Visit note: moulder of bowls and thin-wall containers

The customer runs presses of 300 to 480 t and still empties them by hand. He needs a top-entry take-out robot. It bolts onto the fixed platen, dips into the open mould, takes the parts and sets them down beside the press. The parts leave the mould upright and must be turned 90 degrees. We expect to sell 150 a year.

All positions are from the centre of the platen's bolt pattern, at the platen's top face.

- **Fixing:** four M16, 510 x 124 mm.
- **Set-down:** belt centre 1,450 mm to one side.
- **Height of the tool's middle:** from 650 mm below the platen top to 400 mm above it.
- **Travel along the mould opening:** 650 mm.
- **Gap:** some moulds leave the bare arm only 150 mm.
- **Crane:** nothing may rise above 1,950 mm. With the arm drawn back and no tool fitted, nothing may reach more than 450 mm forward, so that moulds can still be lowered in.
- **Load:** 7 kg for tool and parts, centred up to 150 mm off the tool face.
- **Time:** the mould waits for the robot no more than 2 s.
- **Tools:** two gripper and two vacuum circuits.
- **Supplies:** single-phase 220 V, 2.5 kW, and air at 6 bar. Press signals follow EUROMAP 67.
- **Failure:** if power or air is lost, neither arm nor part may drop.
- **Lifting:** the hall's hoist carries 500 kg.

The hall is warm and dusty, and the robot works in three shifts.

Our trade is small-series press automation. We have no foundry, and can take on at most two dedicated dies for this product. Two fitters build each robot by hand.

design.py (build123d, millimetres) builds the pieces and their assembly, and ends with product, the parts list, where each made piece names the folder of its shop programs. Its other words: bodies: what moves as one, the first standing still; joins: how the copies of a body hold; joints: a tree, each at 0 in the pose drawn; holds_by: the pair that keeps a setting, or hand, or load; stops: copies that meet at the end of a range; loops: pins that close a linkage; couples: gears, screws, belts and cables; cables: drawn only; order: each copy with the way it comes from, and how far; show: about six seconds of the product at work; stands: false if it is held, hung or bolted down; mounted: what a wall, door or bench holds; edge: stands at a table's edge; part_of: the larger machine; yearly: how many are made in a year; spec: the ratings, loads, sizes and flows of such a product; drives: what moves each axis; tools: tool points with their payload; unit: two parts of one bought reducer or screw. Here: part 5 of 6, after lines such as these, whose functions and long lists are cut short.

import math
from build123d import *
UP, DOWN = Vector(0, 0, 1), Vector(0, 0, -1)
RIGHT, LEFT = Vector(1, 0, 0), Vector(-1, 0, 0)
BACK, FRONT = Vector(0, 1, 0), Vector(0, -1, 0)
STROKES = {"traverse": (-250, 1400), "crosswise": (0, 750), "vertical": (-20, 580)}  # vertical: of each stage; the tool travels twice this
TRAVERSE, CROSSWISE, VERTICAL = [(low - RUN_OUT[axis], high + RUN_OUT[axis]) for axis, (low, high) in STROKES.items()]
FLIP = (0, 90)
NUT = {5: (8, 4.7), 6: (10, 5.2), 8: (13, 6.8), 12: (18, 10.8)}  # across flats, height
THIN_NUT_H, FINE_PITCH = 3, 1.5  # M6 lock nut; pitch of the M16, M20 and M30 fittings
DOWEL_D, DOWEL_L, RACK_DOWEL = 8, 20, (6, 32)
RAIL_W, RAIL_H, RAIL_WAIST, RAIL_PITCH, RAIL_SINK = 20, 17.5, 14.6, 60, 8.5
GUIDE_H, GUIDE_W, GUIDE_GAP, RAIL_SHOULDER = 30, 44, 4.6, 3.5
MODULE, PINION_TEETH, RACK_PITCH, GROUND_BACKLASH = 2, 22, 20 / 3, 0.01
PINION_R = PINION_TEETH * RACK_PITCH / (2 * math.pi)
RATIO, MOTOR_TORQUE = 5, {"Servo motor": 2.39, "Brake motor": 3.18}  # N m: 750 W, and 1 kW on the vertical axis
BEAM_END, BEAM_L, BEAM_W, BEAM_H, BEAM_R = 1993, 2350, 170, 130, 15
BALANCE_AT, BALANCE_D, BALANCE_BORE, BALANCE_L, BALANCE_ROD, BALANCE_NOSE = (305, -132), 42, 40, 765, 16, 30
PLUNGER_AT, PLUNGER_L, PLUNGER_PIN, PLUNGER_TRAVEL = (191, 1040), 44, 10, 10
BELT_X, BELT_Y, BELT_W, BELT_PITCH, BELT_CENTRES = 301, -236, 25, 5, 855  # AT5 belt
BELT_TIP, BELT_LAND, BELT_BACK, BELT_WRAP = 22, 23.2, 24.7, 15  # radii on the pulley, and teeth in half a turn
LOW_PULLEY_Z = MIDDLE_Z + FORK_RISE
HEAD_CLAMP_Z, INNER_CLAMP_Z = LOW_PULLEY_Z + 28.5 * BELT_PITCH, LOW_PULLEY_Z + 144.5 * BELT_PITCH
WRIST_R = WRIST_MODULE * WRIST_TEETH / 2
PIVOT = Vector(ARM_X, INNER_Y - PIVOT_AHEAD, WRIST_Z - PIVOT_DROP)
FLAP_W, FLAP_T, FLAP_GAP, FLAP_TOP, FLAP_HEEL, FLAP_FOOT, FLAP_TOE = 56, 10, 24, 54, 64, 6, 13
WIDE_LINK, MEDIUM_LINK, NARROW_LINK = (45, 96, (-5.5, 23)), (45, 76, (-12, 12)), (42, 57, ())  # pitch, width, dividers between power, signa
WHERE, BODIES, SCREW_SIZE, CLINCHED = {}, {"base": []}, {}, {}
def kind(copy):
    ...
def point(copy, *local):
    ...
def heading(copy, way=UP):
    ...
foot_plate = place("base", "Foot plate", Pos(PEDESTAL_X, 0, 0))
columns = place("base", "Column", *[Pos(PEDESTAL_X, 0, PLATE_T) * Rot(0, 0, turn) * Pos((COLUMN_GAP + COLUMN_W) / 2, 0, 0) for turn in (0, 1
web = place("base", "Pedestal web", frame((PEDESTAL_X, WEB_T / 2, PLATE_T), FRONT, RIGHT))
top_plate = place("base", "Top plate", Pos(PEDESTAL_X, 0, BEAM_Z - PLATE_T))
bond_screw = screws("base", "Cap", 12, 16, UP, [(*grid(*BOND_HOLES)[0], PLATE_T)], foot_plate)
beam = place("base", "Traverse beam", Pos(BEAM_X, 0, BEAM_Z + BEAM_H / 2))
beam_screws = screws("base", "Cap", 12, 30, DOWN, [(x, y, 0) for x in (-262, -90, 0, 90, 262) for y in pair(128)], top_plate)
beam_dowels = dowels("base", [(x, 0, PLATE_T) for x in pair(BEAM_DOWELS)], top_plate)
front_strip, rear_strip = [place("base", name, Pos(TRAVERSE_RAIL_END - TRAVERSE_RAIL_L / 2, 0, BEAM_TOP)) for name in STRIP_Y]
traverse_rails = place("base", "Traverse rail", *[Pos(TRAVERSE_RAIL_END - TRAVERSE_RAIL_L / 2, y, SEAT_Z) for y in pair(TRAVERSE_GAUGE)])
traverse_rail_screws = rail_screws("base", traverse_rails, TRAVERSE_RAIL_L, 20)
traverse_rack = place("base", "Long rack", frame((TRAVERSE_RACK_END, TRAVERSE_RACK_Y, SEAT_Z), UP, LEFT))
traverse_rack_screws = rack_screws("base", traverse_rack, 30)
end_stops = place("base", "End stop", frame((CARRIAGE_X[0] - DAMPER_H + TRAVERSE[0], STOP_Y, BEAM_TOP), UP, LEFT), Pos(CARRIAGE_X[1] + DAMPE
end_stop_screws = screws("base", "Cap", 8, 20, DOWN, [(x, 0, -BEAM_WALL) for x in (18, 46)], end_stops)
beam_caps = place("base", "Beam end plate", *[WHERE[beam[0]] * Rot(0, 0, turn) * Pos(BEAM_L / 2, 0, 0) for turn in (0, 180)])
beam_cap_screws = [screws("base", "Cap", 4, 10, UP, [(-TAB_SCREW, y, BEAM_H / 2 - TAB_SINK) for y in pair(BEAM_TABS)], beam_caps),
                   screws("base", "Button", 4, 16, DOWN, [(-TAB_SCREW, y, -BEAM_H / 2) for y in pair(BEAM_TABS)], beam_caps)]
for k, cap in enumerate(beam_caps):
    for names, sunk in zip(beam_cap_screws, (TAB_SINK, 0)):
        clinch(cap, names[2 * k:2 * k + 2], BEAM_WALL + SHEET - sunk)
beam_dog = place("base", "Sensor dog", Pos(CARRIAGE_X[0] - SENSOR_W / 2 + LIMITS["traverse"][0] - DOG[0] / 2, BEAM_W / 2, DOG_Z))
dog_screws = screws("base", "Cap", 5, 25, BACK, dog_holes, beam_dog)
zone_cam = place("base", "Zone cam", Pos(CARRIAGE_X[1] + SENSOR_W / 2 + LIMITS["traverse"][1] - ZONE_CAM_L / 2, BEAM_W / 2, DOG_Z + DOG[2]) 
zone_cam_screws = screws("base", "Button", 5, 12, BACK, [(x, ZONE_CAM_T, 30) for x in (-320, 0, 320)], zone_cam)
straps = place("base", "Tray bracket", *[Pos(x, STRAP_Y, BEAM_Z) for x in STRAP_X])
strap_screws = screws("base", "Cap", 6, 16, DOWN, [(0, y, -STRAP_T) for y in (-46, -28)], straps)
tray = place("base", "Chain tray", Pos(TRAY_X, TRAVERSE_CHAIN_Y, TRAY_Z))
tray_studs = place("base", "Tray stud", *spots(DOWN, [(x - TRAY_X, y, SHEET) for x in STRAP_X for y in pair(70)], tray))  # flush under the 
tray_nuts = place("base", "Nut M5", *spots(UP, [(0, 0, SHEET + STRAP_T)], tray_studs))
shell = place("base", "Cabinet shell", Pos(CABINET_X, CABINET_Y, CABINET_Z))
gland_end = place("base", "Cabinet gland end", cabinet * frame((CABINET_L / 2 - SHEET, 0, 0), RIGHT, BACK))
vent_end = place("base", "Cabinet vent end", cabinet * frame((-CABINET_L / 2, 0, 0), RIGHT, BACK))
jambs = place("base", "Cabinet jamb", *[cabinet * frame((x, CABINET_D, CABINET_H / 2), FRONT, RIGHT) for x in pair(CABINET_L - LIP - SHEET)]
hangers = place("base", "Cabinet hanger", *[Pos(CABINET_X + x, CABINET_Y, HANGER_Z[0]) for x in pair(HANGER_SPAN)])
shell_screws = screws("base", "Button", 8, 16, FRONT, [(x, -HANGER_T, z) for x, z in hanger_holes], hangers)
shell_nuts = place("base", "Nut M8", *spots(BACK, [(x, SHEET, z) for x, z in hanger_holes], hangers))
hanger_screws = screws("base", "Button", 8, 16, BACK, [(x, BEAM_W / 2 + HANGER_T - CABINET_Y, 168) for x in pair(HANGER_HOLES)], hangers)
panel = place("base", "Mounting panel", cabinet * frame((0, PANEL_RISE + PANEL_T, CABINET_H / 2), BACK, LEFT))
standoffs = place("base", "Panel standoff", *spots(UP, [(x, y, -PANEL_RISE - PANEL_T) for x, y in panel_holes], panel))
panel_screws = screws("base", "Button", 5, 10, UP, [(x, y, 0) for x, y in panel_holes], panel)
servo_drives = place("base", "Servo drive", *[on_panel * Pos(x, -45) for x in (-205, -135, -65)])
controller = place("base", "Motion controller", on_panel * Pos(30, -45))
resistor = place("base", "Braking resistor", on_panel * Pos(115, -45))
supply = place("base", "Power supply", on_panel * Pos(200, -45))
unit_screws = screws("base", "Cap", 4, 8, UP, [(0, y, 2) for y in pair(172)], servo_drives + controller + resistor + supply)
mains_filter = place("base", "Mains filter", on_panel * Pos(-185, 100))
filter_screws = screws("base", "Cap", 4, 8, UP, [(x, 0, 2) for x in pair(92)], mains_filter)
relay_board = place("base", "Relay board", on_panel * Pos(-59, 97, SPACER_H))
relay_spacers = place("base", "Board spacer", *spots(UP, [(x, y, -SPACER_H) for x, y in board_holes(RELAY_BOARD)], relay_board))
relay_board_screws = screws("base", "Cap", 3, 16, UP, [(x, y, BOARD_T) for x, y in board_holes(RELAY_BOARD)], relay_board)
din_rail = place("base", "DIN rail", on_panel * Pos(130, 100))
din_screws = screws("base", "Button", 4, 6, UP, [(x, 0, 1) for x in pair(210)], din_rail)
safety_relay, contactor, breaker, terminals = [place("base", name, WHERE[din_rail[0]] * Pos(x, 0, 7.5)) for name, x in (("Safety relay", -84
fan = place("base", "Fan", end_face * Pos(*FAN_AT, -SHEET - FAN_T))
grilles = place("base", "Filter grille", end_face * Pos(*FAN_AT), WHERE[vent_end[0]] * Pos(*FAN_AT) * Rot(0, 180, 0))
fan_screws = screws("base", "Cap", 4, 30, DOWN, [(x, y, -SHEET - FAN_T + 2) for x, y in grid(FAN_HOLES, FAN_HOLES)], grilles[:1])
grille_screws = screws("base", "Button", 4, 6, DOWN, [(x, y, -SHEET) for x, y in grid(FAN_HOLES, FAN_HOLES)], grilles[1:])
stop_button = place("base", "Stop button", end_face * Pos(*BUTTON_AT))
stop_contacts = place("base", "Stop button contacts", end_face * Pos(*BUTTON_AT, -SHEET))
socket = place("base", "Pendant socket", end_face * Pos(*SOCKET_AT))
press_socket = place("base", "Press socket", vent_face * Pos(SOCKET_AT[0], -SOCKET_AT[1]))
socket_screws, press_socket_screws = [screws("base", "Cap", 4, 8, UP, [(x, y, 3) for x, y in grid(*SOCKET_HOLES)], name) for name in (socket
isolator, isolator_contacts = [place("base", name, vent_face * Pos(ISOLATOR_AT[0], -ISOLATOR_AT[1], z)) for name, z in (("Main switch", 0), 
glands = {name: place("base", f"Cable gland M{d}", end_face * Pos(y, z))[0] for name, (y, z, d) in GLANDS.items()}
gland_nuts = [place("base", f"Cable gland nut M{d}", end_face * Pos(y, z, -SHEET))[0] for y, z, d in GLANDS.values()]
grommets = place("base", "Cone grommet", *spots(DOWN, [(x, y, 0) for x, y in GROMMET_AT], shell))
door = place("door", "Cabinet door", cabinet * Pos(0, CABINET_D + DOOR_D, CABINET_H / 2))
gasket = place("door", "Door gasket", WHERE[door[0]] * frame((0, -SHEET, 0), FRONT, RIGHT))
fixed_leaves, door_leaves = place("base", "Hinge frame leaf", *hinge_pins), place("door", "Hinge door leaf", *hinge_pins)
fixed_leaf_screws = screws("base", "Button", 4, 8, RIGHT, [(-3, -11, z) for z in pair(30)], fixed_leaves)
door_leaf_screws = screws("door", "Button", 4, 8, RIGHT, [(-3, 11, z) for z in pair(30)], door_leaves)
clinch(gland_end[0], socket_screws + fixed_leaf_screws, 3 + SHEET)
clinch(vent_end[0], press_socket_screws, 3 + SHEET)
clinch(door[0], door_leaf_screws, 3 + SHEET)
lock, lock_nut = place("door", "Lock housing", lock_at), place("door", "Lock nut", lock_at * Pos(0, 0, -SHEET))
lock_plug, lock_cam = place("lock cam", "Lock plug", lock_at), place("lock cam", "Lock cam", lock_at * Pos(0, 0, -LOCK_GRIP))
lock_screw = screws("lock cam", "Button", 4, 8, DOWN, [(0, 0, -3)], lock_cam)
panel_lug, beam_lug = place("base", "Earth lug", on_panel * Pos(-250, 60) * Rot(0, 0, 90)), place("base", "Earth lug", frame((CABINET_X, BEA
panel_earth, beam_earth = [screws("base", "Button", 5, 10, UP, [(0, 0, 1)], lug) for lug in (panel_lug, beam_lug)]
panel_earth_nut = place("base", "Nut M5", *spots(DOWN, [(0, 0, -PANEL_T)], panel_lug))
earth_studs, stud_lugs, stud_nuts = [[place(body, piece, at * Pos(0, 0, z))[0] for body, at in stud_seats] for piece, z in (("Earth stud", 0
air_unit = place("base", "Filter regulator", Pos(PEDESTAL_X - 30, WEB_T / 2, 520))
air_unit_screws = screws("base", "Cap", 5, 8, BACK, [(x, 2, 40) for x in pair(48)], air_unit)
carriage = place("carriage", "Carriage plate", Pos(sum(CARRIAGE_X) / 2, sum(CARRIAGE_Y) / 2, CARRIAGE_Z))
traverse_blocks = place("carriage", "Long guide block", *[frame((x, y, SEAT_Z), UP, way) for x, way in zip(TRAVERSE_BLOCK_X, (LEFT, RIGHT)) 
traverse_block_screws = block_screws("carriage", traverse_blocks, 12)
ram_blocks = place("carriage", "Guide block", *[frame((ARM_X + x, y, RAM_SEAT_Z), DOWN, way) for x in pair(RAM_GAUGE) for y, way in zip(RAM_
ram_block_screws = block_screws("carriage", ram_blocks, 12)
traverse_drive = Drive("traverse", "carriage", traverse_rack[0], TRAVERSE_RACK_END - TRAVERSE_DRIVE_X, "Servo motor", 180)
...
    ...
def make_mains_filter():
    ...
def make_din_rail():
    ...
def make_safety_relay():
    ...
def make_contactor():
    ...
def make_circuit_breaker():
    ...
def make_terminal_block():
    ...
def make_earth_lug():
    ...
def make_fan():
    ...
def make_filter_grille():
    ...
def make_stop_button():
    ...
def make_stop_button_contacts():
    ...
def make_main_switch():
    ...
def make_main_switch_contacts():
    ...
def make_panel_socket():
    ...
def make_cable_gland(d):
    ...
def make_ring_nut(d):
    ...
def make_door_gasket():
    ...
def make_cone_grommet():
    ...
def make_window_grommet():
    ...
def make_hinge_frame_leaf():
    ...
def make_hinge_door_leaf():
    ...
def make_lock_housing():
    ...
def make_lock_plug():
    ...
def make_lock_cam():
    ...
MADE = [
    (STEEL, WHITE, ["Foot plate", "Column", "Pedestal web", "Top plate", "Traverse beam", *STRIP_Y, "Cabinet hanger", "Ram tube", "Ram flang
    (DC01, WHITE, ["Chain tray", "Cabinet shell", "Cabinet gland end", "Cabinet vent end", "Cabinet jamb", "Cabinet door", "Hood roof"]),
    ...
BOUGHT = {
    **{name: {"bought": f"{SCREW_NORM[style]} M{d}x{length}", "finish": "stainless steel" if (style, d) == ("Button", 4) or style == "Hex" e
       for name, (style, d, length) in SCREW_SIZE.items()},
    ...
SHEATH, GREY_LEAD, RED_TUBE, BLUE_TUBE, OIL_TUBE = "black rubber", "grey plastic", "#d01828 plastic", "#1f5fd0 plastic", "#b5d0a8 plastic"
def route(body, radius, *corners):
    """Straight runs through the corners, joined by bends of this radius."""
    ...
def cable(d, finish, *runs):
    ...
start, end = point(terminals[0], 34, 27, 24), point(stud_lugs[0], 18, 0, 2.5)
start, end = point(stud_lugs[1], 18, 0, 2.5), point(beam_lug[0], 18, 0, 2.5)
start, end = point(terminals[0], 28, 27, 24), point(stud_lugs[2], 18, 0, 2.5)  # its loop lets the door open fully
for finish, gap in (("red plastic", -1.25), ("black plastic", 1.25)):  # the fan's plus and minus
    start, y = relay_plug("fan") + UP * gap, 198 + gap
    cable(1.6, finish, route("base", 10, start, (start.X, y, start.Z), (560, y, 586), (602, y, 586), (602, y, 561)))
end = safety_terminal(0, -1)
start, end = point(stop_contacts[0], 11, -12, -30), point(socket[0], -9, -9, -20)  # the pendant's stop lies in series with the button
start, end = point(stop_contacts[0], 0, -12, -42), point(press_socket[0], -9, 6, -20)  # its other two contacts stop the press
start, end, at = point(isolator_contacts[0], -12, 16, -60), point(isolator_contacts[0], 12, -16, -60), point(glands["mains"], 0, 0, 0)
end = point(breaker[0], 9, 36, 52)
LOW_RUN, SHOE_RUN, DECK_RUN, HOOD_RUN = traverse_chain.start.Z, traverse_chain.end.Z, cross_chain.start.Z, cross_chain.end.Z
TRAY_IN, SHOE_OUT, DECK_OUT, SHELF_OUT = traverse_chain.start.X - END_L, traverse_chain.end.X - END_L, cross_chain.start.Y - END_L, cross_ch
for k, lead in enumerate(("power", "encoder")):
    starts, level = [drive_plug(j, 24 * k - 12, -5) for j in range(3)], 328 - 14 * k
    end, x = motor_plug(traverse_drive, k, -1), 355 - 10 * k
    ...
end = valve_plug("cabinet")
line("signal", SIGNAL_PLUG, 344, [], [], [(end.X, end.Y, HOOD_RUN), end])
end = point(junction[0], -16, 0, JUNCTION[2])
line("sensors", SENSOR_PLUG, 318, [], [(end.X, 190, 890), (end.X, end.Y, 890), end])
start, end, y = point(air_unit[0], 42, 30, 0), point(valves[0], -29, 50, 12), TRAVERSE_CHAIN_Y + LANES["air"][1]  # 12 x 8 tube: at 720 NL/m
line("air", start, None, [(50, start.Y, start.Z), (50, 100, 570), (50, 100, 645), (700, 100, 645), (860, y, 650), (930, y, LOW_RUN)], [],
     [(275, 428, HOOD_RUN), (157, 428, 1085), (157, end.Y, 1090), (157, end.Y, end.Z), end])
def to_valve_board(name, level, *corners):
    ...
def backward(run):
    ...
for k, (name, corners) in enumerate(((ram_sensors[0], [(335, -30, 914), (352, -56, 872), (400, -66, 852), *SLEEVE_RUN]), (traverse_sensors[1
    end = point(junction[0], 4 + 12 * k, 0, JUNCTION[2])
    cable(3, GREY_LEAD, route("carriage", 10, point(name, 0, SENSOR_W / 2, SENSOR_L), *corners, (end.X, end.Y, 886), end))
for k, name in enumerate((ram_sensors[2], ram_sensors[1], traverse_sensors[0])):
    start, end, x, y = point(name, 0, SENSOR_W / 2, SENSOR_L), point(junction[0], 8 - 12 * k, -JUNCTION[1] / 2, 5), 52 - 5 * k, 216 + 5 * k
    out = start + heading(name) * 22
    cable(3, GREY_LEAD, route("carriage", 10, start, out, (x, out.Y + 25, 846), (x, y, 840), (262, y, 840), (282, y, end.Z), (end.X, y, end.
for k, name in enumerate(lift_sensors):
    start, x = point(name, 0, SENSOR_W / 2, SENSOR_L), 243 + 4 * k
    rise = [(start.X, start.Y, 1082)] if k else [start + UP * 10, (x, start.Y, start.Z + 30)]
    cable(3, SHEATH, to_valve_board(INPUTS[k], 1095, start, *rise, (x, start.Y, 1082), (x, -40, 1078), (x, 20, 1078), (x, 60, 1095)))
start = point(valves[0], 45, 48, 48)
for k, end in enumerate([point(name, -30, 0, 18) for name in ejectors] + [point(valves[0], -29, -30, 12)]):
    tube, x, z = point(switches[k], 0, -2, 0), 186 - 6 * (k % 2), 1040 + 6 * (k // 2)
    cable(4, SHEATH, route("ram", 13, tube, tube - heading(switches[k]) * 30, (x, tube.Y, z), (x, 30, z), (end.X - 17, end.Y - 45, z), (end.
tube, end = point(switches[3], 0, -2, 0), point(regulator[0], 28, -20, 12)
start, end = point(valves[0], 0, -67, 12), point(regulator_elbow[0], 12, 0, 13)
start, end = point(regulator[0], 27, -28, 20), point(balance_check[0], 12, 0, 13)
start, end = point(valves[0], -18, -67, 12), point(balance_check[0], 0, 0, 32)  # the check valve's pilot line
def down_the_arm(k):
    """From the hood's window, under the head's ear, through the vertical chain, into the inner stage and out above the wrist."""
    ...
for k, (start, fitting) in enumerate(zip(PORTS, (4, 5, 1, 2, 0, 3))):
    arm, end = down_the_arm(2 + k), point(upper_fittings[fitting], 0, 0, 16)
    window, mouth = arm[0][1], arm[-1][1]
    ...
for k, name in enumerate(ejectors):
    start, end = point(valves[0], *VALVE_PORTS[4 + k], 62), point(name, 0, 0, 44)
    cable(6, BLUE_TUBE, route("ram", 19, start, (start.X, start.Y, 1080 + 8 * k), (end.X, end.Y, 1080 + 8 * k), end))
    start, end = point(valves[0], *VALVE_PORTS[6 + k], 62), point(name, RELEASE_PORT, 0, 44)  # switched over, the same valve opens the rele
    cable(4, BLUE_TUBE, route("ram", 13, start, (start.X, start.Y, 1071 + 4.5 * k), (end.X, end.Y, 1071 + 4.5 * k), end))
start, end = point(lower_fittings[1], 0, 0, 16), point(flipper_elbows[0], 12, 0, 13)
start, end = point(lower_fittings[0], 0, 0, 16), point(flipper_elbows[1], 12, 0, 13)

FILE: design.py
for k, name in enumerate(reed_switches):
    arm, end = down_the_arm(k), point(name, 0, 2, 20)
    window, mouth = arm[0][1], arm[-1][1]
    cable(2.4, SHEATH, backward(to_valve_board(f"flip {k + 1}", 1100, window, window + BACK * 25, (window.X, 70, 1100))), arm,
          route("inner stage", 8, mouth, mouth + arm[-1][2] * 20, (156 - 4 * k, -266, 640), (156 - 4 * k, -264, end.Z), (end.X, -264, end.Z), end)[1:])
arm, end = down_the_arm(8), point(tool_socket[0], 0, 0, -15)
window, mouth = arm[0][1], arm[-1][1]
cable(3.2, GREY_LEAD, backward(to_valve_board("tool", 1100, window, window + BACK * 25, (window.X, 70, 1100))), arm, route("inner stage", 12, mouth, mouth + arm[-1][2] * 18, end + UP * 24, end)[1:])

# Oil lines to the traverse rails and the ram's guide
for x, elbow in zip((-10, 0), oil_elbows):
    start, end = point(oiler[0], x, 17.5, 9), point(elbow, 12, 0, 8)
    cable(3, OIL_TUBE, route("carriage", 11, start, (start.X, start.Y, 864), (end.X, end.Y, 864), end))
start, end = point(oiler[0], 10, 17.5, 9), point(ram_blocks[2], 32, 0.7 - GUIDE_W / 2, 18)
cable(4, OIL_TUBE, route("carriage", 13, start, (start.X, start.Y, 870), (452, -66, 860), (370, -76, 856), (315, end.Y, end.Z), end))

# The doubling belt's steel cords, from the clamp on the head round each pulley to the clamp on the inner stage
for z, way in ((LOW_PULLEY_Z + BELT_CENTRES, 1), (LOW_PULLEY_Z, -1)):
    r = (BELT_LAND + BELT_BACK) / 2
    cable(0.5, "steel", [["ram", Vector(BELT_X, BELT_Y + r, HEAD_CLAMP_Z), UP * way], ["middle stage", Vector(BELT_X, BELT_Y + r, z), UP * way],
                         ["middle stage", Vector(BELT_X, BELT_Y, z + way * r), FRONT], ["middle stage", Vector(BELT_X, BELT_Y - r, z), DOWN * way],
                         ["inner stage", Vector(BELT_X, BELT_Y - r, INNER_CLAMP_Z), DOWN * way]])

# ---------------------------------------------------------------- order of assembly


def put(names, way, travel=60, **more):
    return [{"put": names, "from": way, "travel": travel, **more}]


def steer(names, *moves):
    return [{"put": names, "path": list(moves)}]


def fit(*sets, travel=None):
    """Screws, nuts and fittings go in along their own axes; those that are parallel share a step."""
    steps = []
    for names in sets:
        ways = {}
        for name in names:
            ways.setdefault(tuple(round(v, 6) + 0.0 for v in heading(name)), []).append(name)
        for way, together in ways.items():
            steps += put(together, way, travel or SCREW_SIZE.get(kind(together[0]), (0, 0, 20))[2] + 4)
    return steps


def group(name, steps, way, travel, **more):
    return [{"group": name, "steps": steps}, *put([f"@{name}"], way, travel, **more)]


def nutted(sheet, way, travel=60):
    """A sheet that comes from the press with its clinch nuts in."""
    return group(f"{sheet[0]} with nuts", put(sheet, way) + fit(CLINCHED[sheet[0]], travel=6), way, travel)


def drive_steps(drive):
    """The reducer takes its key and pinion, goes into its seat, and the motor follows."""
    out = heading(drive.reducer[0])
    geared = put(drive.reducer + drive.output + drive.sun, out) + fit(drive.key) + put(drive.pinion, -out, 45) + fit(drive.grub)
    return group(f"{drive.axis} reducer", geared, out, 60) + fit(drive.face_screws) + put(drive.motor + drive.rotor, out, 45) + fit(drive.motor_screws)


def meshed(drive, holder, away):
    """A drive on its holder comes in beside the rack, and is slid into mesh."""
    out, name = heading(drive.reducer[0]), f"{drive.axis} drive"
    return [{"group": name, "steps": put(holder, out) + drive_steps(drive)}] + steer([f"@{name}"], away * (2 * MODULE + 0.2), out * 120)


def earth_steps(k):
    return put([earth_studs[k]], -heading(earth_studs[k]), 14) + fit([stud_lugs[k]], [stud_nuts[k]])

def pulley_steps(k):
    left, right = (put([pulley_outers[k][j], pulley_inners[k][j]], side, 20) for j, side in enumerate((LEFT, RIGHT)))
    return group(f"pulley {k + 1}", put([pulleys[k]], RIGHT) + left + put([pulley_sleeves[k]], RIGHT, 30) + right, RIGHT, 60)


def fork_steps(k, way):
    return put([forks[k]], way) + put(pulley_shims[k], -way, 50) + put([pulley_pins[k]], RIGHT, 60) + fit([pin_grubs[k]])


def shock_steps(shocks, rods):
    return [step for a, b in zip(shocks, rods) for step in put([a, b], heading(a), 45)]


def chain_end(end, names):
    return put(end, heading(names[0]), 40) + fit(names)


def chain_steps(chain, end_screws):
    return chain_end(chain.head, end_screws[1]) + [{"put": chain.links[k::2], "in_place": "opened"} for k in (0, 1)]  # the links snap together round their cables


pedestal_steps = put(foot_plate, UP) + put(columns, UP) + put(web, FRONT, 120) + put(top_plate, UP) + fit(bond_screw, beam_dowels)
beam_steps = (
    put(beam, UP) + put(front_strip + rear_strip + end_stops, UP) + fit(end_stop_screws, travel=150) + nutted(beam_caps[:1], RIGHT) + nutted(beam_caps[1:], LEFT) + fit(*beam_cap_screws)
    + put(traverse_rails, UP) + fit(traverse_rail_screws, travel=34) + put(traverse_rack, UP) + fit(traverse_rack_screws, travel=40)
    + put(traverse_blocks[2:], LEFT, 750) + put(traverse_blocks[:2], LEFT, 520) + put(beam_dog + zone_cam + beam_lug, BACK) + fit(dog_screws, zone_cam_screws, beam_earth)
    + put(straps, DOWN) + fit(strap_screws))
panel_steps = (
    put(panel, BACK) + put(servo_drives + controller + resistor + supply + mains_filter + din_rail + relay_spacers + panel_lug, BACK) + put(relay_board, BACK)
    + fit(unit_screws, filter_screws, din_screws, relay_board_screws, panel_earth, panel_earth_nut) + put(safety_relay + contactor + breaker + terminals, BACK))
door_steps = (nutted(door, BACK) + earth_steps(2) + put(gasket, FRONT) + put(lock + lock_plug, BACK) + put(lock_nut, FRONT) + put(lock_cam, FRONT) + fit(lock_screw)
              + put(fixed_leaves[:1] + door_leaves[:1], RIGHT) + put(fixed_leaves[1:] + door_leaves[1:], RIGHT) + fit(door_leaf_screws))
cabinet_steps = (
    put(shell, BACK) + nutted(gland_end, RIGHT) + nutted(vent_end, LEFT) + put(jambs, BACK) + put(standoffs, FRONT, 20) + earth_steps(0) + earth_steps(1)
    + put(hangers, FRONT) + fit(shell_screws, shell_nuts) + group("switchgear", panel_steps, BACK, 260) + fit(panel_screws, grilles) + put(fan, LEFT, 20)
    + fit(fan_screws, list(glands.values()), stop_button, isolator, socket, press_socket, socket_screws, press_socket_screws, grommets)
    + steer(gland_nuts + stop_contacts, LEFT * 22, BACK * 300) + steer(isolator_contacts + grille_screws, RIGHT * 28, BACK * 300)
    + [{"group": "door", "steps": door_steps}] + steer(["@door"], DOWN * 20, BACK * 60) + fit(fixed_leaf_screws))
carriage_steps = (
    put(carriage, UP) + fit(datum_dowels[0] + bumper_dowels) + put(datum_dowels[1], DOWN, 24) + put(bumper, UP) + fit(bumper_screws, dampers, oil_elbows, travel=40)
    + shock_steps(ram_shocks, ram_shock_rods) + put(traverse_sensors[:1], LEFT) + put(traverse_sensors[1:] + oiler, RIGHT) + fit(traverse_sensor_screws + oiler_screws))
# On the bench the blocks go on their rails first; the carriage is pushed against the master blocks and tightened, the others after a run from end to end.
ram_steps = (
    put(ram, UP) + put(ram_flange, FRONT) + nutted(ram_cap, BACK) + fit(ram_cap_screws, head_dowels) + put(ram_rails + lugs, DOWN) + fit(ram_rail_screws, lug_screws, lug_dowels, travel=36)
    + put(ram_rack + ram_dogs, LEFT) + fit(ram_rack_screws, ram_dog_screws, travel=36) + put(ram_blocks[::2], BACK, 1060) + put(ram_blocks[1::2], BACK, 900)
    + group("carriage", carriage_steps, DOWN, 60) + fit(ram_block_screws, travel=24))
head_steps = put(head, FRONT) + fit(anchor_dowel) + put(head_blocks + anchor, FRONT) + fit(head_block_screws, anchor_screws, travel=36) + put(plunger + plunger_pin, BACK)
# The nose nut is tightened on the bench, where a spanner gets round it. The rod is pushed in while the sole plate slides under it.
balancer_steps = put(mount, UP) + put(balancer + balancer_rod, UP, 130) + put(nose_nut, DOWN, 110) + put(rod_nuts[:1], DOWN, 50)
rod_pushed_in = {name: UP * 40 for name in balancer_rod + rod_nuts[:1]}
middle_steps = (
    put(middle, UP) + put(arm_rails[:1], BACK) + put(arm_rails[1:], FRONT) + fit(arm_rail_screws, travel=30)
    + group("vertical rack", put(lift_rack, LEFT) + fit(rack_dowels, travel=40), LEFT, 60) + fit(lift_rack_screws, travel=40)
    + put(post, RIGHT) + fit(post_screws, post_dowel, travel=36))
inner_steps = (
    put(inner, UP) + fit(slider_dowels) + group("slide", put(slider, BACK) + put(inner_blocks, BACK) + fit(inner_block_screws, travel=16), BACK, 40) + fit(slider_screws)
    + put(inner_cap, UP) + fit(inner_cap_screws) + nutted(guard, LEFT) + put(tie_mount, LEFT) + fit(guard_screws, tie_mount_screws))
belt_steps = (
    pulley_steps(0) + pulley_steps(1) + [{"put": belt, "in_place": "wound"}] + fork_steps(0, DOWN) + fork_steps(1, UP)
    + put(sole, DOWN) + put(crown, UP) + fit(fork_screws, tension_nuts, tension_screws, jack_screw) + put(flag, BACK) + fit(flag_screws)
    + put(inner_clamp, RIGHT) + put(belt_angle, FRONT) + fit(inner_clamp_screws))
knuckle_steps = put(knuckle, DOWN) + put([wrist_outers[0], wrist_inners[0]], LEFT, 20) + put([wrist_outers[1], wrist_inners[1]], RIGHT, 20) + fit(flip_stop_nuts, flip_stops, grease_plug)
wrist_steps = (
    put(flipper + flipper_rod, UP) + put(reed_switches, UP, 100) + put(wrist_rack, DOWN) + group("wrist body", knuckle_steps, DOWN, 130) + put(wrist_plate, UP) + fit(flipper_screws, travel=130)
    + put(wrist_gear, FRONT) + put(wrist_pin, RIGHT) + put(wrist_clip, DOWN, 30) + fit(gear_grub) + put(flap, FRONT, 70) + fit(flap_screws, travel=36))
# Screws on moving links, set screws and the wrist rack's stud go in with medium threadlocker. Rails, racks and blocks are pushed against their shoulders;
# each drive is then slid into mesh, to 0.02 of backlash, before it is tightened.
ORDER = (
    pedestal_steps + group("traverse beam", beam_steps, UP, 80) + steer(beam_screws[::2], DOWN * 34, FRONT * 60) + steer(beam_screws[1::2], DOWN * 34, BACK * 60)
    + group("tray", nutted(tray, UP) + put(tray_studs, UP, 20), UP, 20) + fit(tray_nuts) + put(air_unit, BACK) + fit(air_unit_screws)
    + group("cabinet", cabinet_steps, BACK, 120) + fit(hanger_screws)
    + group("ram", ram_steps, UP, 80) + fit(traverse_block_screws, travel=24)
    + meshed(traverse_drive, motor_plate, FRONT) + fit(motor_plate_screws)
    + nutted(deck, UP) + put(uprights, UP) + fit(deck_screws, upright_screws) + nutted(shoe, UP) + put(ram_sensors + junction, UP) + fit(shoe_screws, junction_screws, ram_sensor_screws)
    + group("crosswise drive", put(cross_bracket, UP) + drive_steps(cross_drive), UP, 200) + fit(cross_bracket_screws)
    + group("head", head_steps, FRONT, 80) + fit(head_screws, travel=38) + shock_steps(lift_shocks, lift_shock_rods)
    + put(lift_sensors, RIGHT, 100) + fit(lift_sensor_screws) + chain_end(lift_chain.foot, lift_chain_screws[0])
    + group("middle stage", middle_steps, UP, 380) + meshed(lift_drive, lift_bracket, BACK) + fit(lift_bracket_screws)
    + put(lift_lug, RIGHT) + fit(lift_lug_screws, lift_lug_dowel, travel=36) + group("inner stage", inner_steps, UP, 1050)
    + group("balancer", balancer_steps, RIGHT, 80) + fit(mount_screws, travel=36)
    + group("doubling belt", belt_steps, RIGHT, 170, aside=rod_pushed_in) + fit(sole_screws, crown_screws)
    + fit(angle_screws) + put(head_clamp, RIGHT) + fit(head_clamp_screws) + fit(rod_nuts[1:2], rod_nuts[2:], travel=40) + fit(balance_check)
    + group("wrist", wrist_steps, DOWN, 60) + fit(wrist_plate_screws, flipper_elbows, tool_socket, upper_fittings, lower_fittings, branches, plugs)
    + put(valves + ejectors + valve_spacers, UP) + put(valve_board, UP) + fit(valve_screws, ejector_screws, valve_board_screws)
    + chain_end(traverse_chain.foot, traverse_chain_screws[0]) + chain_end(cross_chain.foot, cross_chain_screws[0]) + nutted(shelf, RIGHT) + fit(shelf_screws)
    + chain_steps(traverse_chain, traverse_chain_screws) + chain_steps(cross_chain, cross_chain_screws) + chain_steps(lift_chain, lift_chain_screws)
    + put(roof, UP, 120) + put(hood_side + hood_far_side, UP, 240) + fit(roof_screws, *hood_screws, hood_grommet)
    + group("pressure switches", put(gauge_plate, UP) + [step for a, b in zip(switches, displays) for step in put([a, b], heading(a))] + fit(switch_screws), UP, 120) + fit(gauge_plate_screws)
    + put(head_cover, RIGHT) + fit(head_cover_screws, mount_cover_screw) + group("regulator", put(regulator, RIGHT) + fit(regulator_elbow), RIGHT, 60) + fit(regulator_screws)
    + put(arm_cover, RIGHT, 80) + fit(*arm_cover_screws))

# ---------------------------------------------------------------- motion

DRIVES = (traverse_drive, cross_drive, lift_drive)
CHAINS = (traverse_chain, cross_chain, lift_chain)
SPEED = round(3000 / 60 / RATIO * 2 * math.pi * PINION_R)  # mm/s at 3000 rpm


def slide(name, on, moves, guide, axis, span):
    return {"name": name, "type": "slide", "on": on, "moves": moves, "at": point(guide, 0, 0, RAIL_H / 2), "axis": axis, "range": span}


def hinge(name, on, copy, **more):
    return {"name": name, "type": "hinge", "on": on, "moves": name, "at": point(copy, 0, 0, 0), "axis": heading(copy), **more}


def take_out_cycle():
    """Over the mould, down, back to the part and forward with it, up, along the beam, flip, set down, and home."""
    (mould, away), (_, out), (top, low) = STROKES.values()
    stations = [((0, 0, 0, 0), 0), ((mould, out, top, 0), 0.7), ((mould, out, low, 0), 0.6), ((mould, out - 150, low, 0), 0.3), ((mould, out, low, 0), 0.3), ((mould, out, top, 0), 0.6),
                ((away, 500, top, 90), 1.3), ((away, 500, 160, 90), 0.4), ((away, 500, 0, 90), 0.4), ((0, 0, 0, 0), 1.3)]
    show = []
    for (start, _), (end, seconds) in zip(stations, stations[1:]):
        count = math.ceil(max(abs(b - a) * k for a, b, k in zip(start, end, (1, 1, 2, 0))) / 50)
        for k in range(1, count + 1):
            along, ahead, down, flip = (round(a + (b - a) * k / count, 2) for a, b in zip(start, end))
            chains = {**traverse_chain.pose(RIGHT * along), **cross_chain.pose(FRONT * ahead), **lift_chain.pose(DOWN * 2 * down)}
            axes = {"traverse": along, "crosswise": ahead, "vertical": down, "wrist flip": flip, "lower pulley": round(180 * down / (BELT_WRAP * BELT_PITCH), 1)}
            show.append({"move": {**axes, **chains}, "seconds": round(seconds / count, 3), "steady": True})
    return show

def copies(piece, shape):
    return [at * shape for name, at in WHERE.items() if kind(name) == piece]


if __name__ == "__main__":
    assembly = Compound(children=[
        WHERE["Foot plate-1"] * make_foot_plate(),  # Foot plate-1
        *copies("Column", make_column()),  # Column
        WHERE["Pedestal web-1"] * make_pedestal_web(),  # Pedestal web-1
        WHERE["Top plate-1"] * make_top_plate(),  # Top plate-1
        WHERE["Traverse beam-1"] * make_traverse_beam(),  # Traverse beam-1
        WHERE["Front seat strip-1"] * make_front_seat_strip(),  # Front seat strip-1
        WHERE["Rear seat strip-1"] * make_rear_seat_strip(),  # Rear seat strip-1
        WHERE["Zone cam-1"] * make_zone_cam(),  # Zone cam-1
        *copies("End stop", make_end_stop()),  # End stop
        *copies("Beam end plate", make_beam_end_plate()),  # Beam end plate
        *copies("Sensor dog", make_sensor_dog()),  # Sensor dog
        *copies("Tray bracket", make_tray_bracket()),  # Tray bracket
        WHERE["Chain tray-1"] * make_chain_tray(),  # Chain tray-1
        WHERE["Cabinet shell-1"] * make_cabinet_shell(),  # Cabinet shell-1
        WHERE["Cabinet gland end-1"] * make_cabinet_gland_end(),  # Cabinet gland end-1
        WHERE["Cabinet vent end-1"] * make_cabinet_vent_end(),  # Cabinet vent end-1
        *copies("Cabinet jamb", make_cabinet_jamb()),  # Cabinet jamb
        *copies("Cabinet hanger", make_cabinet_hanger()),  # Cabinet hanger
        WHERE["Mounting panel-1"] * make_mounting_panel(),  # Mounting panel-1
        WHERE["Relay board-1"] * make_relay_board(),  # Relay board-1
        WHERE["Cabinet door-1"] * make_cabinet_door(),  # Cabinet door-1
        WHERE["Carriage plate-1"] * make_carriage_plate(),  # Carriage plate-1
        WHERE["Motor plate-1"] * make_motor_plate(),  # Motor plate-1
        WHERE["Buffer block-1"] * make_buffer_block(),  # Buffer block-1
        WHERE["Sensor upright-1"] * make_sensor_upright(),  # Sensor upright-1
        *copies("Limit upright", make_limit_upright()),  # Limit upright
        WHERE["Chain deck-1"] * make_chain_deck(),  # Chain deck-1
        WHERE["Chain shoe-1"] * make_chain_shoe(),  # Chain shoe-1
        WHERE["Ram tube-1"] * make_ram_tube(),  # Ram tube-1
        WHERE["Ram flange-1"] * make_ram_flange(),  # Ram flange-1
        WHERE["Drive bracket-1"] * make_drive_bracket(),  # Drive bracket-1
        *copies("Stop lug", make_stop_lug()),  # Stop lug
        WHERE["Ram end plate-1"] * make_ram_end_plate(),  # Ram end plate-1
        WHERE["Hood side-1"] * make_hood_side(),  # Hood side-1
        WHERE["Hood far side-1"] * make_hood_far_side(),  # Hood far side-1
        WHERE["Hood roof-1"] * make_hood_roof(),  # Hood roof-1
        WHERE["Chain shelf-1"] * make_chain_shelf(),  # Chain shelf-1
        WHERE["Valve board-1"] * make_valve_board(),  # Valve board-1
        WHERE["Switch bracket-1"] * make_switch_bracket(),  # Switch bracket-1
        WHERE["Head plate-1"] * make_head_plate(),  # Head plate-1
        WHERE["Belt anchor-1"] * make_belt_anchor(),  # Belt anchor-1
        WHERE["Cylinder mount-1"] * make_cylinder_mount(),  # Cylinder mount-1
        WHERE["Head cover-1"] * make_head_cover(),  # Head cover-1
        WHERE["Middle stage-1"] * make_middle_stage(),  # Middle stage-1
        WHERE["Lift bracket-1"] * make_lift_bracket(),  # Lift bracket-1
        WHERE["Sole plate-1"] * make_sole_plate(),  # Sole plate-1
        WHERE["Crown post-1"] * make_crown_post(),  # Crown post-1
        WHERE["Crown plate-1"] * make_crown_plate(),  # Crown plate-1
        WHERE["Sensor flag-1"] * make_sensor_flag(),  # Sensor flag-1
        *copies("Pulley fork", make_pulley_fork()),  # Pulley fork
        *copies("Pulley pin", make_pulley_pin()),  # Pulley pin
        *copies("Belt pulley", make_belt_pulley()),  # Belt pulley
        *copies("Bearing spacer", make_bearing_spacer()),  # Bearing spacer
        WHERE["Arm cover-1"] * make_arm_cover(),  # Arm cover-1
        WHERE["Inner stage-1"] * make_inner_stage(),  # Inner stage-1
        WHERE["Slide plate-1"] * make_slide_plate(),  # Slide plate-1
        WHERE["Belt angle-1"] * make_belt_angle(),  # Belt angle-1
        WHERE["Stage cap-1"] * make_stage_cap(),  # Stage cap-1
        WHERE["Chain guard-1"] * make_chain_guard(),  # Chain guard-1
        WHERE["Wrist plate-1"] * make_wrist_plate(),  # Wrist plate-1
        WHERE["Wrist body-1"] * make_wrist_body(),  # Wrist body-1
        WHERE["Wrist rack-1"] * make_wrist_rack(),  # Wrist rack-1
        WHERE["Wrist gear-1"] * make_wrist_gear(),  # Wrist gear-1
        WHERE["Wrist pin-1"] * make_wrist_pin(),  # Wrist pin-1
        WHERE["Tool flap-1"] * make_tool_flap(),  # Tool flap-1
        *copies("Dowel", make_dowel()),  # Dowel
        *copies("Rack dowel", make_dowel(*RACK_DOWEL)),  # Rack dowel
        WHERE["Long rack-1"] * make_rack("Long rack"),  # Long rack-1
        *copies("Short rack", make_rack("Short rack")),  # Short rack
        *copies("Pinion", make_pinion()),  # Pinion
        *copies("Traverse rail", make_traverse_rail()),  # Traverse rail
        *copies("Clinch nut", make_clinch_nut()),  # Clinch nut
        *copies("Nut M8", make_nut(8)),  # Nut M8
        *copies("Panel standoff", make_panel_standoff()),  # Panel standoff
        *copies("Servo drive", make_servo_drive()),  # Servo drive
        WHERE["Motion controller-1"] * make_motion_controller(),  # Motion controller-1
        WHERE["Braking resistor-1"] * make_braking_resistor(),  # Braking resistor-1
        WHERE["Power supply-1"] * make_power_supply(),  # Power supply-1
        WHERE["Mains filter-1"] * make_mains_filter(),  # Mains filter-1
        *copies("Board spacer", make_board_spacer()),  # Board spacer
        WHERE["DIN rail-1"] * make_din_rail(),  # DIN rail-1
        WHERE["Safety relay-1"] * make_safety_relay(),  # Safety relay-1
        WHERE["Contactor-1"] * make_contactor(),  # Contactor-1
        WHERE["Circuit breaker-1"] * make_circuit_breaker(),  # Circuit breaker-1
        WHERE["Terminal block-1"] * make_terminal_block(),  # Terminal block-1
        WHERE["Fan-1"] * make_fan(),  # Fan-1
        *copies("Filter grille", make_filter_grille()),  # Filter grille
        WHERE["Stop button-1"] * make_stop_button(),  # Stop button-1
        WHERE["Stop button contacts-1"] * make_stop_button_contacts(),  # Stop button contacts-1
        WHERE["Main switch-1"] * make_main_switch(),  # Main switch-1
        WHERE["Main switch contacts-1"] * make_main_switch_contacts(),  # Main switch contacts-1
        WHERE["Pendant socket-1"] * make_panel_socket(),  # Pendant socket-1
        WHERE["Press socket-1"] * make_panel_socket(),  # Press socket-1
        WHERE["Door gasket-1"] * make_door_gasket(),  # Door gasket-1
        *copies("Cable gland M16", make_cable_gland(16)),  # Cable gland M16
        *copies("Cable gland M20", make_cable_gland(20)),  # Cable gland M20
        *copies("Cable gland nut M16", make_ring_nut(16)),  # Cable gland nut M16
        *copies("Cable gland nut M20", make_ring_nut(20)),  # Cable gland nut M20
        *copies("Cone grommet", make_cone_grommet()),  # Cone grommet
        *copies("Hinge frame leaf", make_hinge_frame_leaf()),  # Hinge frame leaf
        *copies("Hinge door leaf", make_hinge_door_leaf()),  # Hinge door leaf
        WHERE["Lock housing-1"] * make_lock_housing(),  # Lock housing-1
        WHERE["Lock nut-1"] * make_ring_nut(16),  # Lock nut-1
        WHERE["Lock plug-1"] * make_lock_plug(),  # Lock plug-1
        WHERE["Lock cam-1"] * make_lock_cam(),  # Lock cam-1
        *copies("Earth lug", make_earth_lug()),  # Earth lug
        *copies("Tray stud", make_stud(16)),  # Tray stud
        *copies("Earth stud", make_stud(10)),  # Earth stud
        WHERE["Filter regulator-1"] * make_filter_regulator(),  # Filter regulator-1
        *copies("Guide block", make_guide_block("Guide block")),  # Guide block
        *copies("Long guide block", make_guide_block("Long guide block")),  # Long guide block
        *copies("Reducer", make_reducer()),  # Reducer
        *copies("Servo motor", make_servo_motor()),  # Servo motor
        *copies("Servo motor rotor", make_motor_rotor()),  # Servo motor rotor
        *copies("Reducer sun", make_reducer_sun()),  # Reducer sun
        *copies("Reducer output", make_reducer_output()),  # Reducer output
        *copies("Shaft key", make_shaft_key()),  # Shaft key
        *copies("Profile damper", make_profile_damper()),  # Profile damper
        *copies("Shock absorber", make_shock_absorber()),  # Shock absorber
        *copies("Shock absorber rod", make_shock_absorber_rod()),  # Shock absorber rod
        WHERE["Junction box-1"] * make_junction_box(),  # Junction box-1
        *copies("Proximity sensor", make_proximity_sensor()),  # Proximity sensor
        WHERE["Oil distributor-1"] * make_oil_distributor(),  # Oil distributor-1
        *copies("Oil elbow", make_oil_elbow()),  # Oil elbow
        *copies("Wide chain link", make_chain_link(WIDE_LINK)),  # Wide chain link
        WHERE["Wide chain foot-1"] * make_chain_foot(WIDE_LINK),  # Wide chain foot-1
        WHERE["Wide chain head-1"] * make_chain_head(WIDE_LINK),  # Wide chain head-1
        *copies("Medium chain link", make_chain_link(MEDIUM_LINK)),  # Medium chain link
        WHERE["Medium chain foot-1"] * make_chain_foot(MEDIUM_LINK),  # Medium chain foot-1
        WHERE["Medium chain head-1"] * make_chain_head(MEDIUM_LINK),  # Medium chain head-1
        *copies("Ram rail", make_ram_rail()),  # Ram rail
        WHERE["Window grommet-1"] * make_window_grommet(),  # Window grommet-1
        WHERE["Valve bank-1"] * make_valve_bank(),  # Valve bank-1
        *copies("Vacuum ejector", make_vacuum_ejector()),  # Vacuum ejector
        *copies("Pressure switch", make_pressure_switch()),  # Pressure switch
        *copies("Pressure switch display", make_pressure_switch_display()),  # Pressure switch display
        *copies("Side sensor", make_proximity_sensor()),  # Side sensor
        WHERE["Index plunger-1"] * make_index_plunger(),  # Index plunger-1
        WHERE["Index plunger pin-1"] * make_index_plunger_pin(),  # Index plunger pin-1
        WHERE["Balance cylinder-1"] * make_balance_cylinder(),  # Balance cylinder-1
        WHERE["Full-bore elbow-1"] * make_air_elbow(8),  # Full-bore elbow-1
        WHERE["Balance regulator-1"] * make_balance_regulator(),  # Balance regulator-1
        WHERE["Pilot check valve-1"] * make_pilot_check_valve(),  # Pilot check valve-1
        WHERE["Nose nut-1"] * make_ring_nut(BALANCE_NOSE),  # Nose nut-1
        *copies("Arm rail", make_arm_rail()),  # Arm rail
        WHERE["Brake motor-1"] * make_brake_motor(),  # Brake motor-1
        WHERE["Brake motor rotor-1"] * make_motor_rotor(),  # Brake motor rotor-1
        *copies("Pulley bearing outer", make_pulley_bearing_outer()),  # Pulley bearing outer
        *copies("Pulley bearing inner", make_pulley_bearing_inner()),  # Pulley bearing inner
        *copies("Shim ring", make_shim_ring()),  # Shim ring
        *copies("Nut M6", make_nut(6)),  # Nut M6
        WHERE["Doubling belt-1"] * make_doubling_belt(),  # Doubling belt-1
        *copies("Belt clamp", make_belt_clamp()),  # Belt clamp
        WHERE["Balance cylinder rod-1"] * make_balance_cylinder_rod(),  # Balance cylinder rod-1
        *copies("Nut M12", make_nut(12)),  # Nut M12
        *copies("Narrow chain link", make_chain_link(NARROW_LINK)),  # Narrow chain link
        WHERE["Narrow chain foot-1"] * make_chain_foot(NARROW_LINK),  # Narrow chain foot-1
        WHERE["Narrow chain head-1"] * make_chain_head(NARROW_LINK),  # Narrow chain head-1
        *copies("Air fitting", make_air_fitting()),  # Air fitting
        *copies("Branch fitting", make_branch_fitting()),  # Branch fitting
        *copies("Tube plug", make_tube_plug()),  # Tube plug
        WHERE["Flip cylinder-1"] * make_flip_cylinder(),  # Flip cylinder-1
        *copies("Air elbow", make_air_elbow(6)),  # Air elbow
        *copies("Reed switch", make_reed_switch()),  # Reed switch
        *copies("Nut M5", make_nut(5)),  # Nut M5
        *copies("Thin nut M6", make_nut(6, (NUT[6][0], THIN_NUT_H))),  # Thin nut M6
        *copies("Padded stop screw", make_padded_stop_screw()),  # Padded stop screw
        WHERE["Tool socket-1"] * make_tool_socket(),  # Tool socket-1
        WHERE["Tie mount-1"] * make_tie_mount(),  # Tie mount-1
        *copies("Wrist bearing outer", make_wrist_bearing_outer()),  # Wrist bearing outer
        *copies("Wrist bearing inner", make_wrist_bearing_inner()),  # Wrist bearing inner
        WHERE["Flip cylinder rod-1"] * make_flip_cylinder_rod(),  # Flip cylinder rod-1
        WHERE["Retaining clip-1"] * make_retaining_clip(),  # Retaining clip-1
        *copies("Button screw M3x25", make_screw("Button", 3, 25)),  # Button screw M3x25
        *copies("Button screw M4x6", make_screw("Button", 4, 6)),  # Button screw M4x6
        *copies("Button screw M4x8", make_screw("Button", 4, 8)),  # Button screw M4x8
        *copies("Button screw M4x10", make_screw("Button", 4, 10)),  # Button screw M4x10
        *copies("Button screw M4x16", make_screw("Button", 4, 16)),  # Button screw M4x16
        *copies("Button screw M5x8", make_screw("Button", 5, 8)),  # Button screw M5x8
        *copies("Button screw M5x10", make_screw("Button", 5, 10)),  # Button screw M5x10
        *copies("Button screw M5x12", make_screw("Button", 5, 12)),  # Button screw M5x12
        *copies("Button screw M6x12", make_screw("Button", 6, 12)),  # Button screw M6x12
        *copies("Button screw M8x16", make_screw("Button", 8, 16)),  # Button screw M8x16
        *copies("Cap screw M3x8", make_screw("Cap", 3, 8)),  # Cap screw M3x8
        *copies("Cap screw M3x16", make_screw("Cap", 3, 16)),  # Cap screw M3x16
        *copies("Cap screw M3x25", make_screw("Cap", 3, 25)),  # Cap screw M3x25
        *copies("Cap screw M4x8", make_screw("Cap", 4, 8)),  # Cap screw M4x8
        *copies("Cap screw M4x10", make_screw("Cap", 4, 10)),  # Cap screw M4x10
        *copies("Cap screw M4x16", make_screw("Cap", 4, 16)),  # Cap screw M4x16
        *copies("Cap screw M4x25", make_screw("Cap", 4, 25)),  # Cap screw M4x25
        *copies("Cap screw M4x30", make_screw("Cap", 4, 30)),  # Cap screw M4x30
        *copies("Cap screw M4x40", make_screw("Cap", 4, 40)),  # Cap screw M4x40
        *copies("Cap screw M5x8", make_screw("Cap", 5, 8)),  # Cap screw M5x8
        *copies("Cap screw M5x12", make_screw("Cap", 5, 12)),  # Cap screw M5x12
        *copies("Cap screw M5x16", make_screw("Cap", 5, 16)),  # Cap screw M5x16
        *copies("Cap screw M5x20", make_screw("Cap", 5, 20)),  # Cap screw M5x20
        *copies("Cap screw M5x25", make_screw("Cap", 5, 25)),  # Cap screw M5x25
        *copies("Cap screw M6x16", make_screw("Cap", 6, 16)),  # Cap screw M6x16
        *copies("Cap screw M6x20", make_screw("Cap", 6, 20)),  # Cap screw M6x20
        *copies("Cap screw M6x25", make_screw("Cap", 6, 25)),  # Cap screw M6x25
        *copies("Cap screw M6x30", make_screw("Cap", 6, 30)),  # Cap screw M6x30
        *copies("Cap screw M6x120", make_screw("Cap", 6, 120)),  # Cap screw M6x120
        *copies("Cap screw M8x20", make_screw("Cap", 8, 20)),  # Cap screw M8x20
        *copies("Cap screw M8x25", make_screw("Cap", 8, 25)),  # Cap screw M8x25
        *copies("Cap screw M8x30", make_screw("Cap", 8, 30)),  # Cap screw M8x30
        *copies("Cap screw M10x20", make_screw("Cap", 10, 20)),  # Cap screw M10x20
        WHERE["Cap screw M12x16-1"] * make_screw("Cap", 12, 16),  # Cap screw M12x16-1
        *copies("Cap screw M12x30", make_screw("Cap", 12, 30)),  # Cap screw M12x30
        *copies("Hex screw M6x35", make_screw("Hex", 6, 35)),  # Hex screw M6x35
        WHERE["Set screw M5x6-1"] * make_screw("Set", 5, 6),  # Set screw M5x6-1
        *copies("Set screw M5x8", make_screw("Set", 5, 8)),  # Set screw M5x8
        *copies("Set screw M6x6", make_screw("Set", 6, 6)),  # Set screw M6x6
    ])

product = {
    "name": "Top-entry take-out robot for injection moulding",
    "yearly": 150,
    "part_of": "injection moulding press",
    "stands": False,
    "mounted": foot_plate,
    "edge": [0, -1, BEAM_W / 2],  # the arm dips into the mould, in front of the platen
    "pieces": {
        **{name: {"folder": name.lower().replace(" ", "_"), "material": material, "finish": finish} for material, finish, names in MADE for name in names},
        **BOUGHT,
    },
    "bodies": BODIES,
    "joins": [
        *[[a, b, "weld"] for a in columns + web for b in foot_plate + top_plate],  # MAG fillets
        *[[a, web[0], "weld"] for a in columns],
        [ram[0], ram_flange[0], "weld"],
        *[[a, beam[0], "weld"] for a in front_strip + rear_strip],  # staggered stitch fillets
        *[[shell[0], a, "weld"] for a in gland_end + vent_end],  # TIG corner seams
        *[[a, b, "weld"] for a, b in zip(jambs, vent_end + gland_end)],
        [gasket[0], door[0], "glue"],
        *[[a, b[0], "press"] for names, b in ((beam_dowels, top_plate), (sum(datum_dowels, bumper_dowels), carriage), (head_dowels, ram_flange), (anchor_dowel, head), (rack_dowels, lift_rack),
                                              (post_dowel, post), (slider_dowels, inner), (wrist_outers, knuckle)) for a in names],
        *[[a, b, "press"] for a, b in zip(lug_dowels + lift_lug_dowel, lugs + lift_lug)],
        *[[a, b, "press"] for b, names in (*CLINCHED.items(), (shell[0], standoffs + earth_studs[:2]), (door[0], earth_studs[2:]), (tray[0], tray_studs)) for a in names],  # clinched: the sheet flows into a knurled undercut
        *[[a, b, "press"] for names, b in zip(pulley_outers, pulleys) for a in names],
        *[[a, branches[k // 2], "press"] for k, a in enumerate(plugs)],  # the fitting's collet grips the plug
        *[[a, flipper[0], "clamp"] for a in reed_switches],  # each by its own set screw, in the groove
        *[[a, din_rail[0], "snap"] for a in safety_relay + contactor + breaker + terminals],
        *[[a, shell[0], "snap"] for a in grommets],
        [hood_grommet[0], roof[0], "snap"],
    ],
    "joints": [
        slide("traverse", "base", "carriage", traverse_blocks[0], RIGHT, TRAVERSE),
        slide("crosswise", "carriage", "ram", ram_blocks[0], FRONT, CROSSWISE),
        slide("vertical", "ram", "middle stage", head_blocks[0], DOWN, VERTICAL),
        slide("telescope", "middle stage", "inner stage", inner_blocks[0], DOWN, VERTICAL),
        hinge("wrist flip", "inner stage", wrist_pin[0], moves="flap", range=FLIP),
        {"name": "wrist rack", "type": "slide", "on": "inner stage", "moves": "wrist rack", "at": point(flipper[0], 0, 0, 0), "axis": UP, "range": [0, math.radians(FLIP[1]) * WRIST_R]},
        *[hinge(f"{drive.axis} pinion", drive.body, drive.output[0]) for drive in DRIVES],
        *[hinge(f"{drive.axis} rotor", drive.body, drive.rotor[0]) for drive in DRIVES],
        hinge("lower pulley", "middle stage", pulleys[0]),
        hinge("upper pulley", "middle stage", pulleys[1]),
        {"name": "service lock", "type": "slide", "on": "ram", "moves": "service lock", "at": plunger_at.position, "axis": FRONT, "range": [0, PLUNGER_TRAVEL], "holds_by": plunger_pin + plunger},
        hinge("door", "base", door_leaves[0], range=[-180, 0], after={"lock cam": 180}, holds_by="hand"),
        hinge("lock cam", "door", lock_cam[0], holds_by=[lock_plug[0], lock[0]]),  # the lock's own spring washer
        *[joint for chain in CHAINS for joint in chain.joints()],
    ],
    "loops": [chain.loop() for chain in CHAINS],
    "stops": [
        *[{"joint": "traverse", "at": at, "between": [a, b]} for at, a, b in zip(TRAVERSE, dampers, end_stops)],
        *[{"joint": "crosswise", "at": at, "between": [a, b]} for at, a, b in zip(CROSSWISE, lugs, ram_shock_rods)],
        *[{"joint": "vertical", "at": at, "between": [a, b]} for at, a, b in zip(VERTICAL, lift_lug + post, lift_shock_rods)],
        *[{"joint": "service lock", "at": at, "between": plunger_pin + plunger} for at in (0, PLUNGER_TRAVEL)],
        *[{"joint": "wrist flip", "at": at, "between": [flap[0], b]} for at, b in zip(FLIP, flip_stops)],
    ],
    "couples": [
        *[{"follows": f"{drive.axis} pinion", "drive": drive.axis, "ratio": math.degrees(drive.sense / PINION_R), "between": [drive.pinion[0], drive.rack]} for drive in DRIVES],
        *[{"follows": f"{drive.axis} rotor", "drive": f"{drive.axis} pinion", "ratio": RATIO, "between": drive.sun + drive.output, "unit": True} for drive in DRIVES],
        {"follows": "telescope", "drive": "vertical", "ratio": 1, "cable": True},
        {"follows": "upper pulley", "drive": "lower pulley", "between": pulleys[::-1], "belt": belt[0]},
        {"follows": "wrist rack", "drive": "wrist flip", "ratio": math.radians(WRIST_R), "between": wrist_rack + wrist_gear},
    ],
    "drives": [
        *[{"joint": drive.axis, "by": drive.motor + drive.rotor, "rated": drive.thrust, "peak": 3 * drive.thrust, "speed": SPEED, "brake": drive is lift_drive} for drive in DRIVES],
        {"joint": "wrist flip", "by": flipper + flipper_rod, "rated": 30, "peak": 36, "speed": 180},  # the piston's pull less friction, and its push, at 0.59 MPa
    ],
    "tools": [{"on": flap[0], "at": PIVOT + FRONT * (FLAP_GAP + FLAP_T), "payload_kg": 7}],
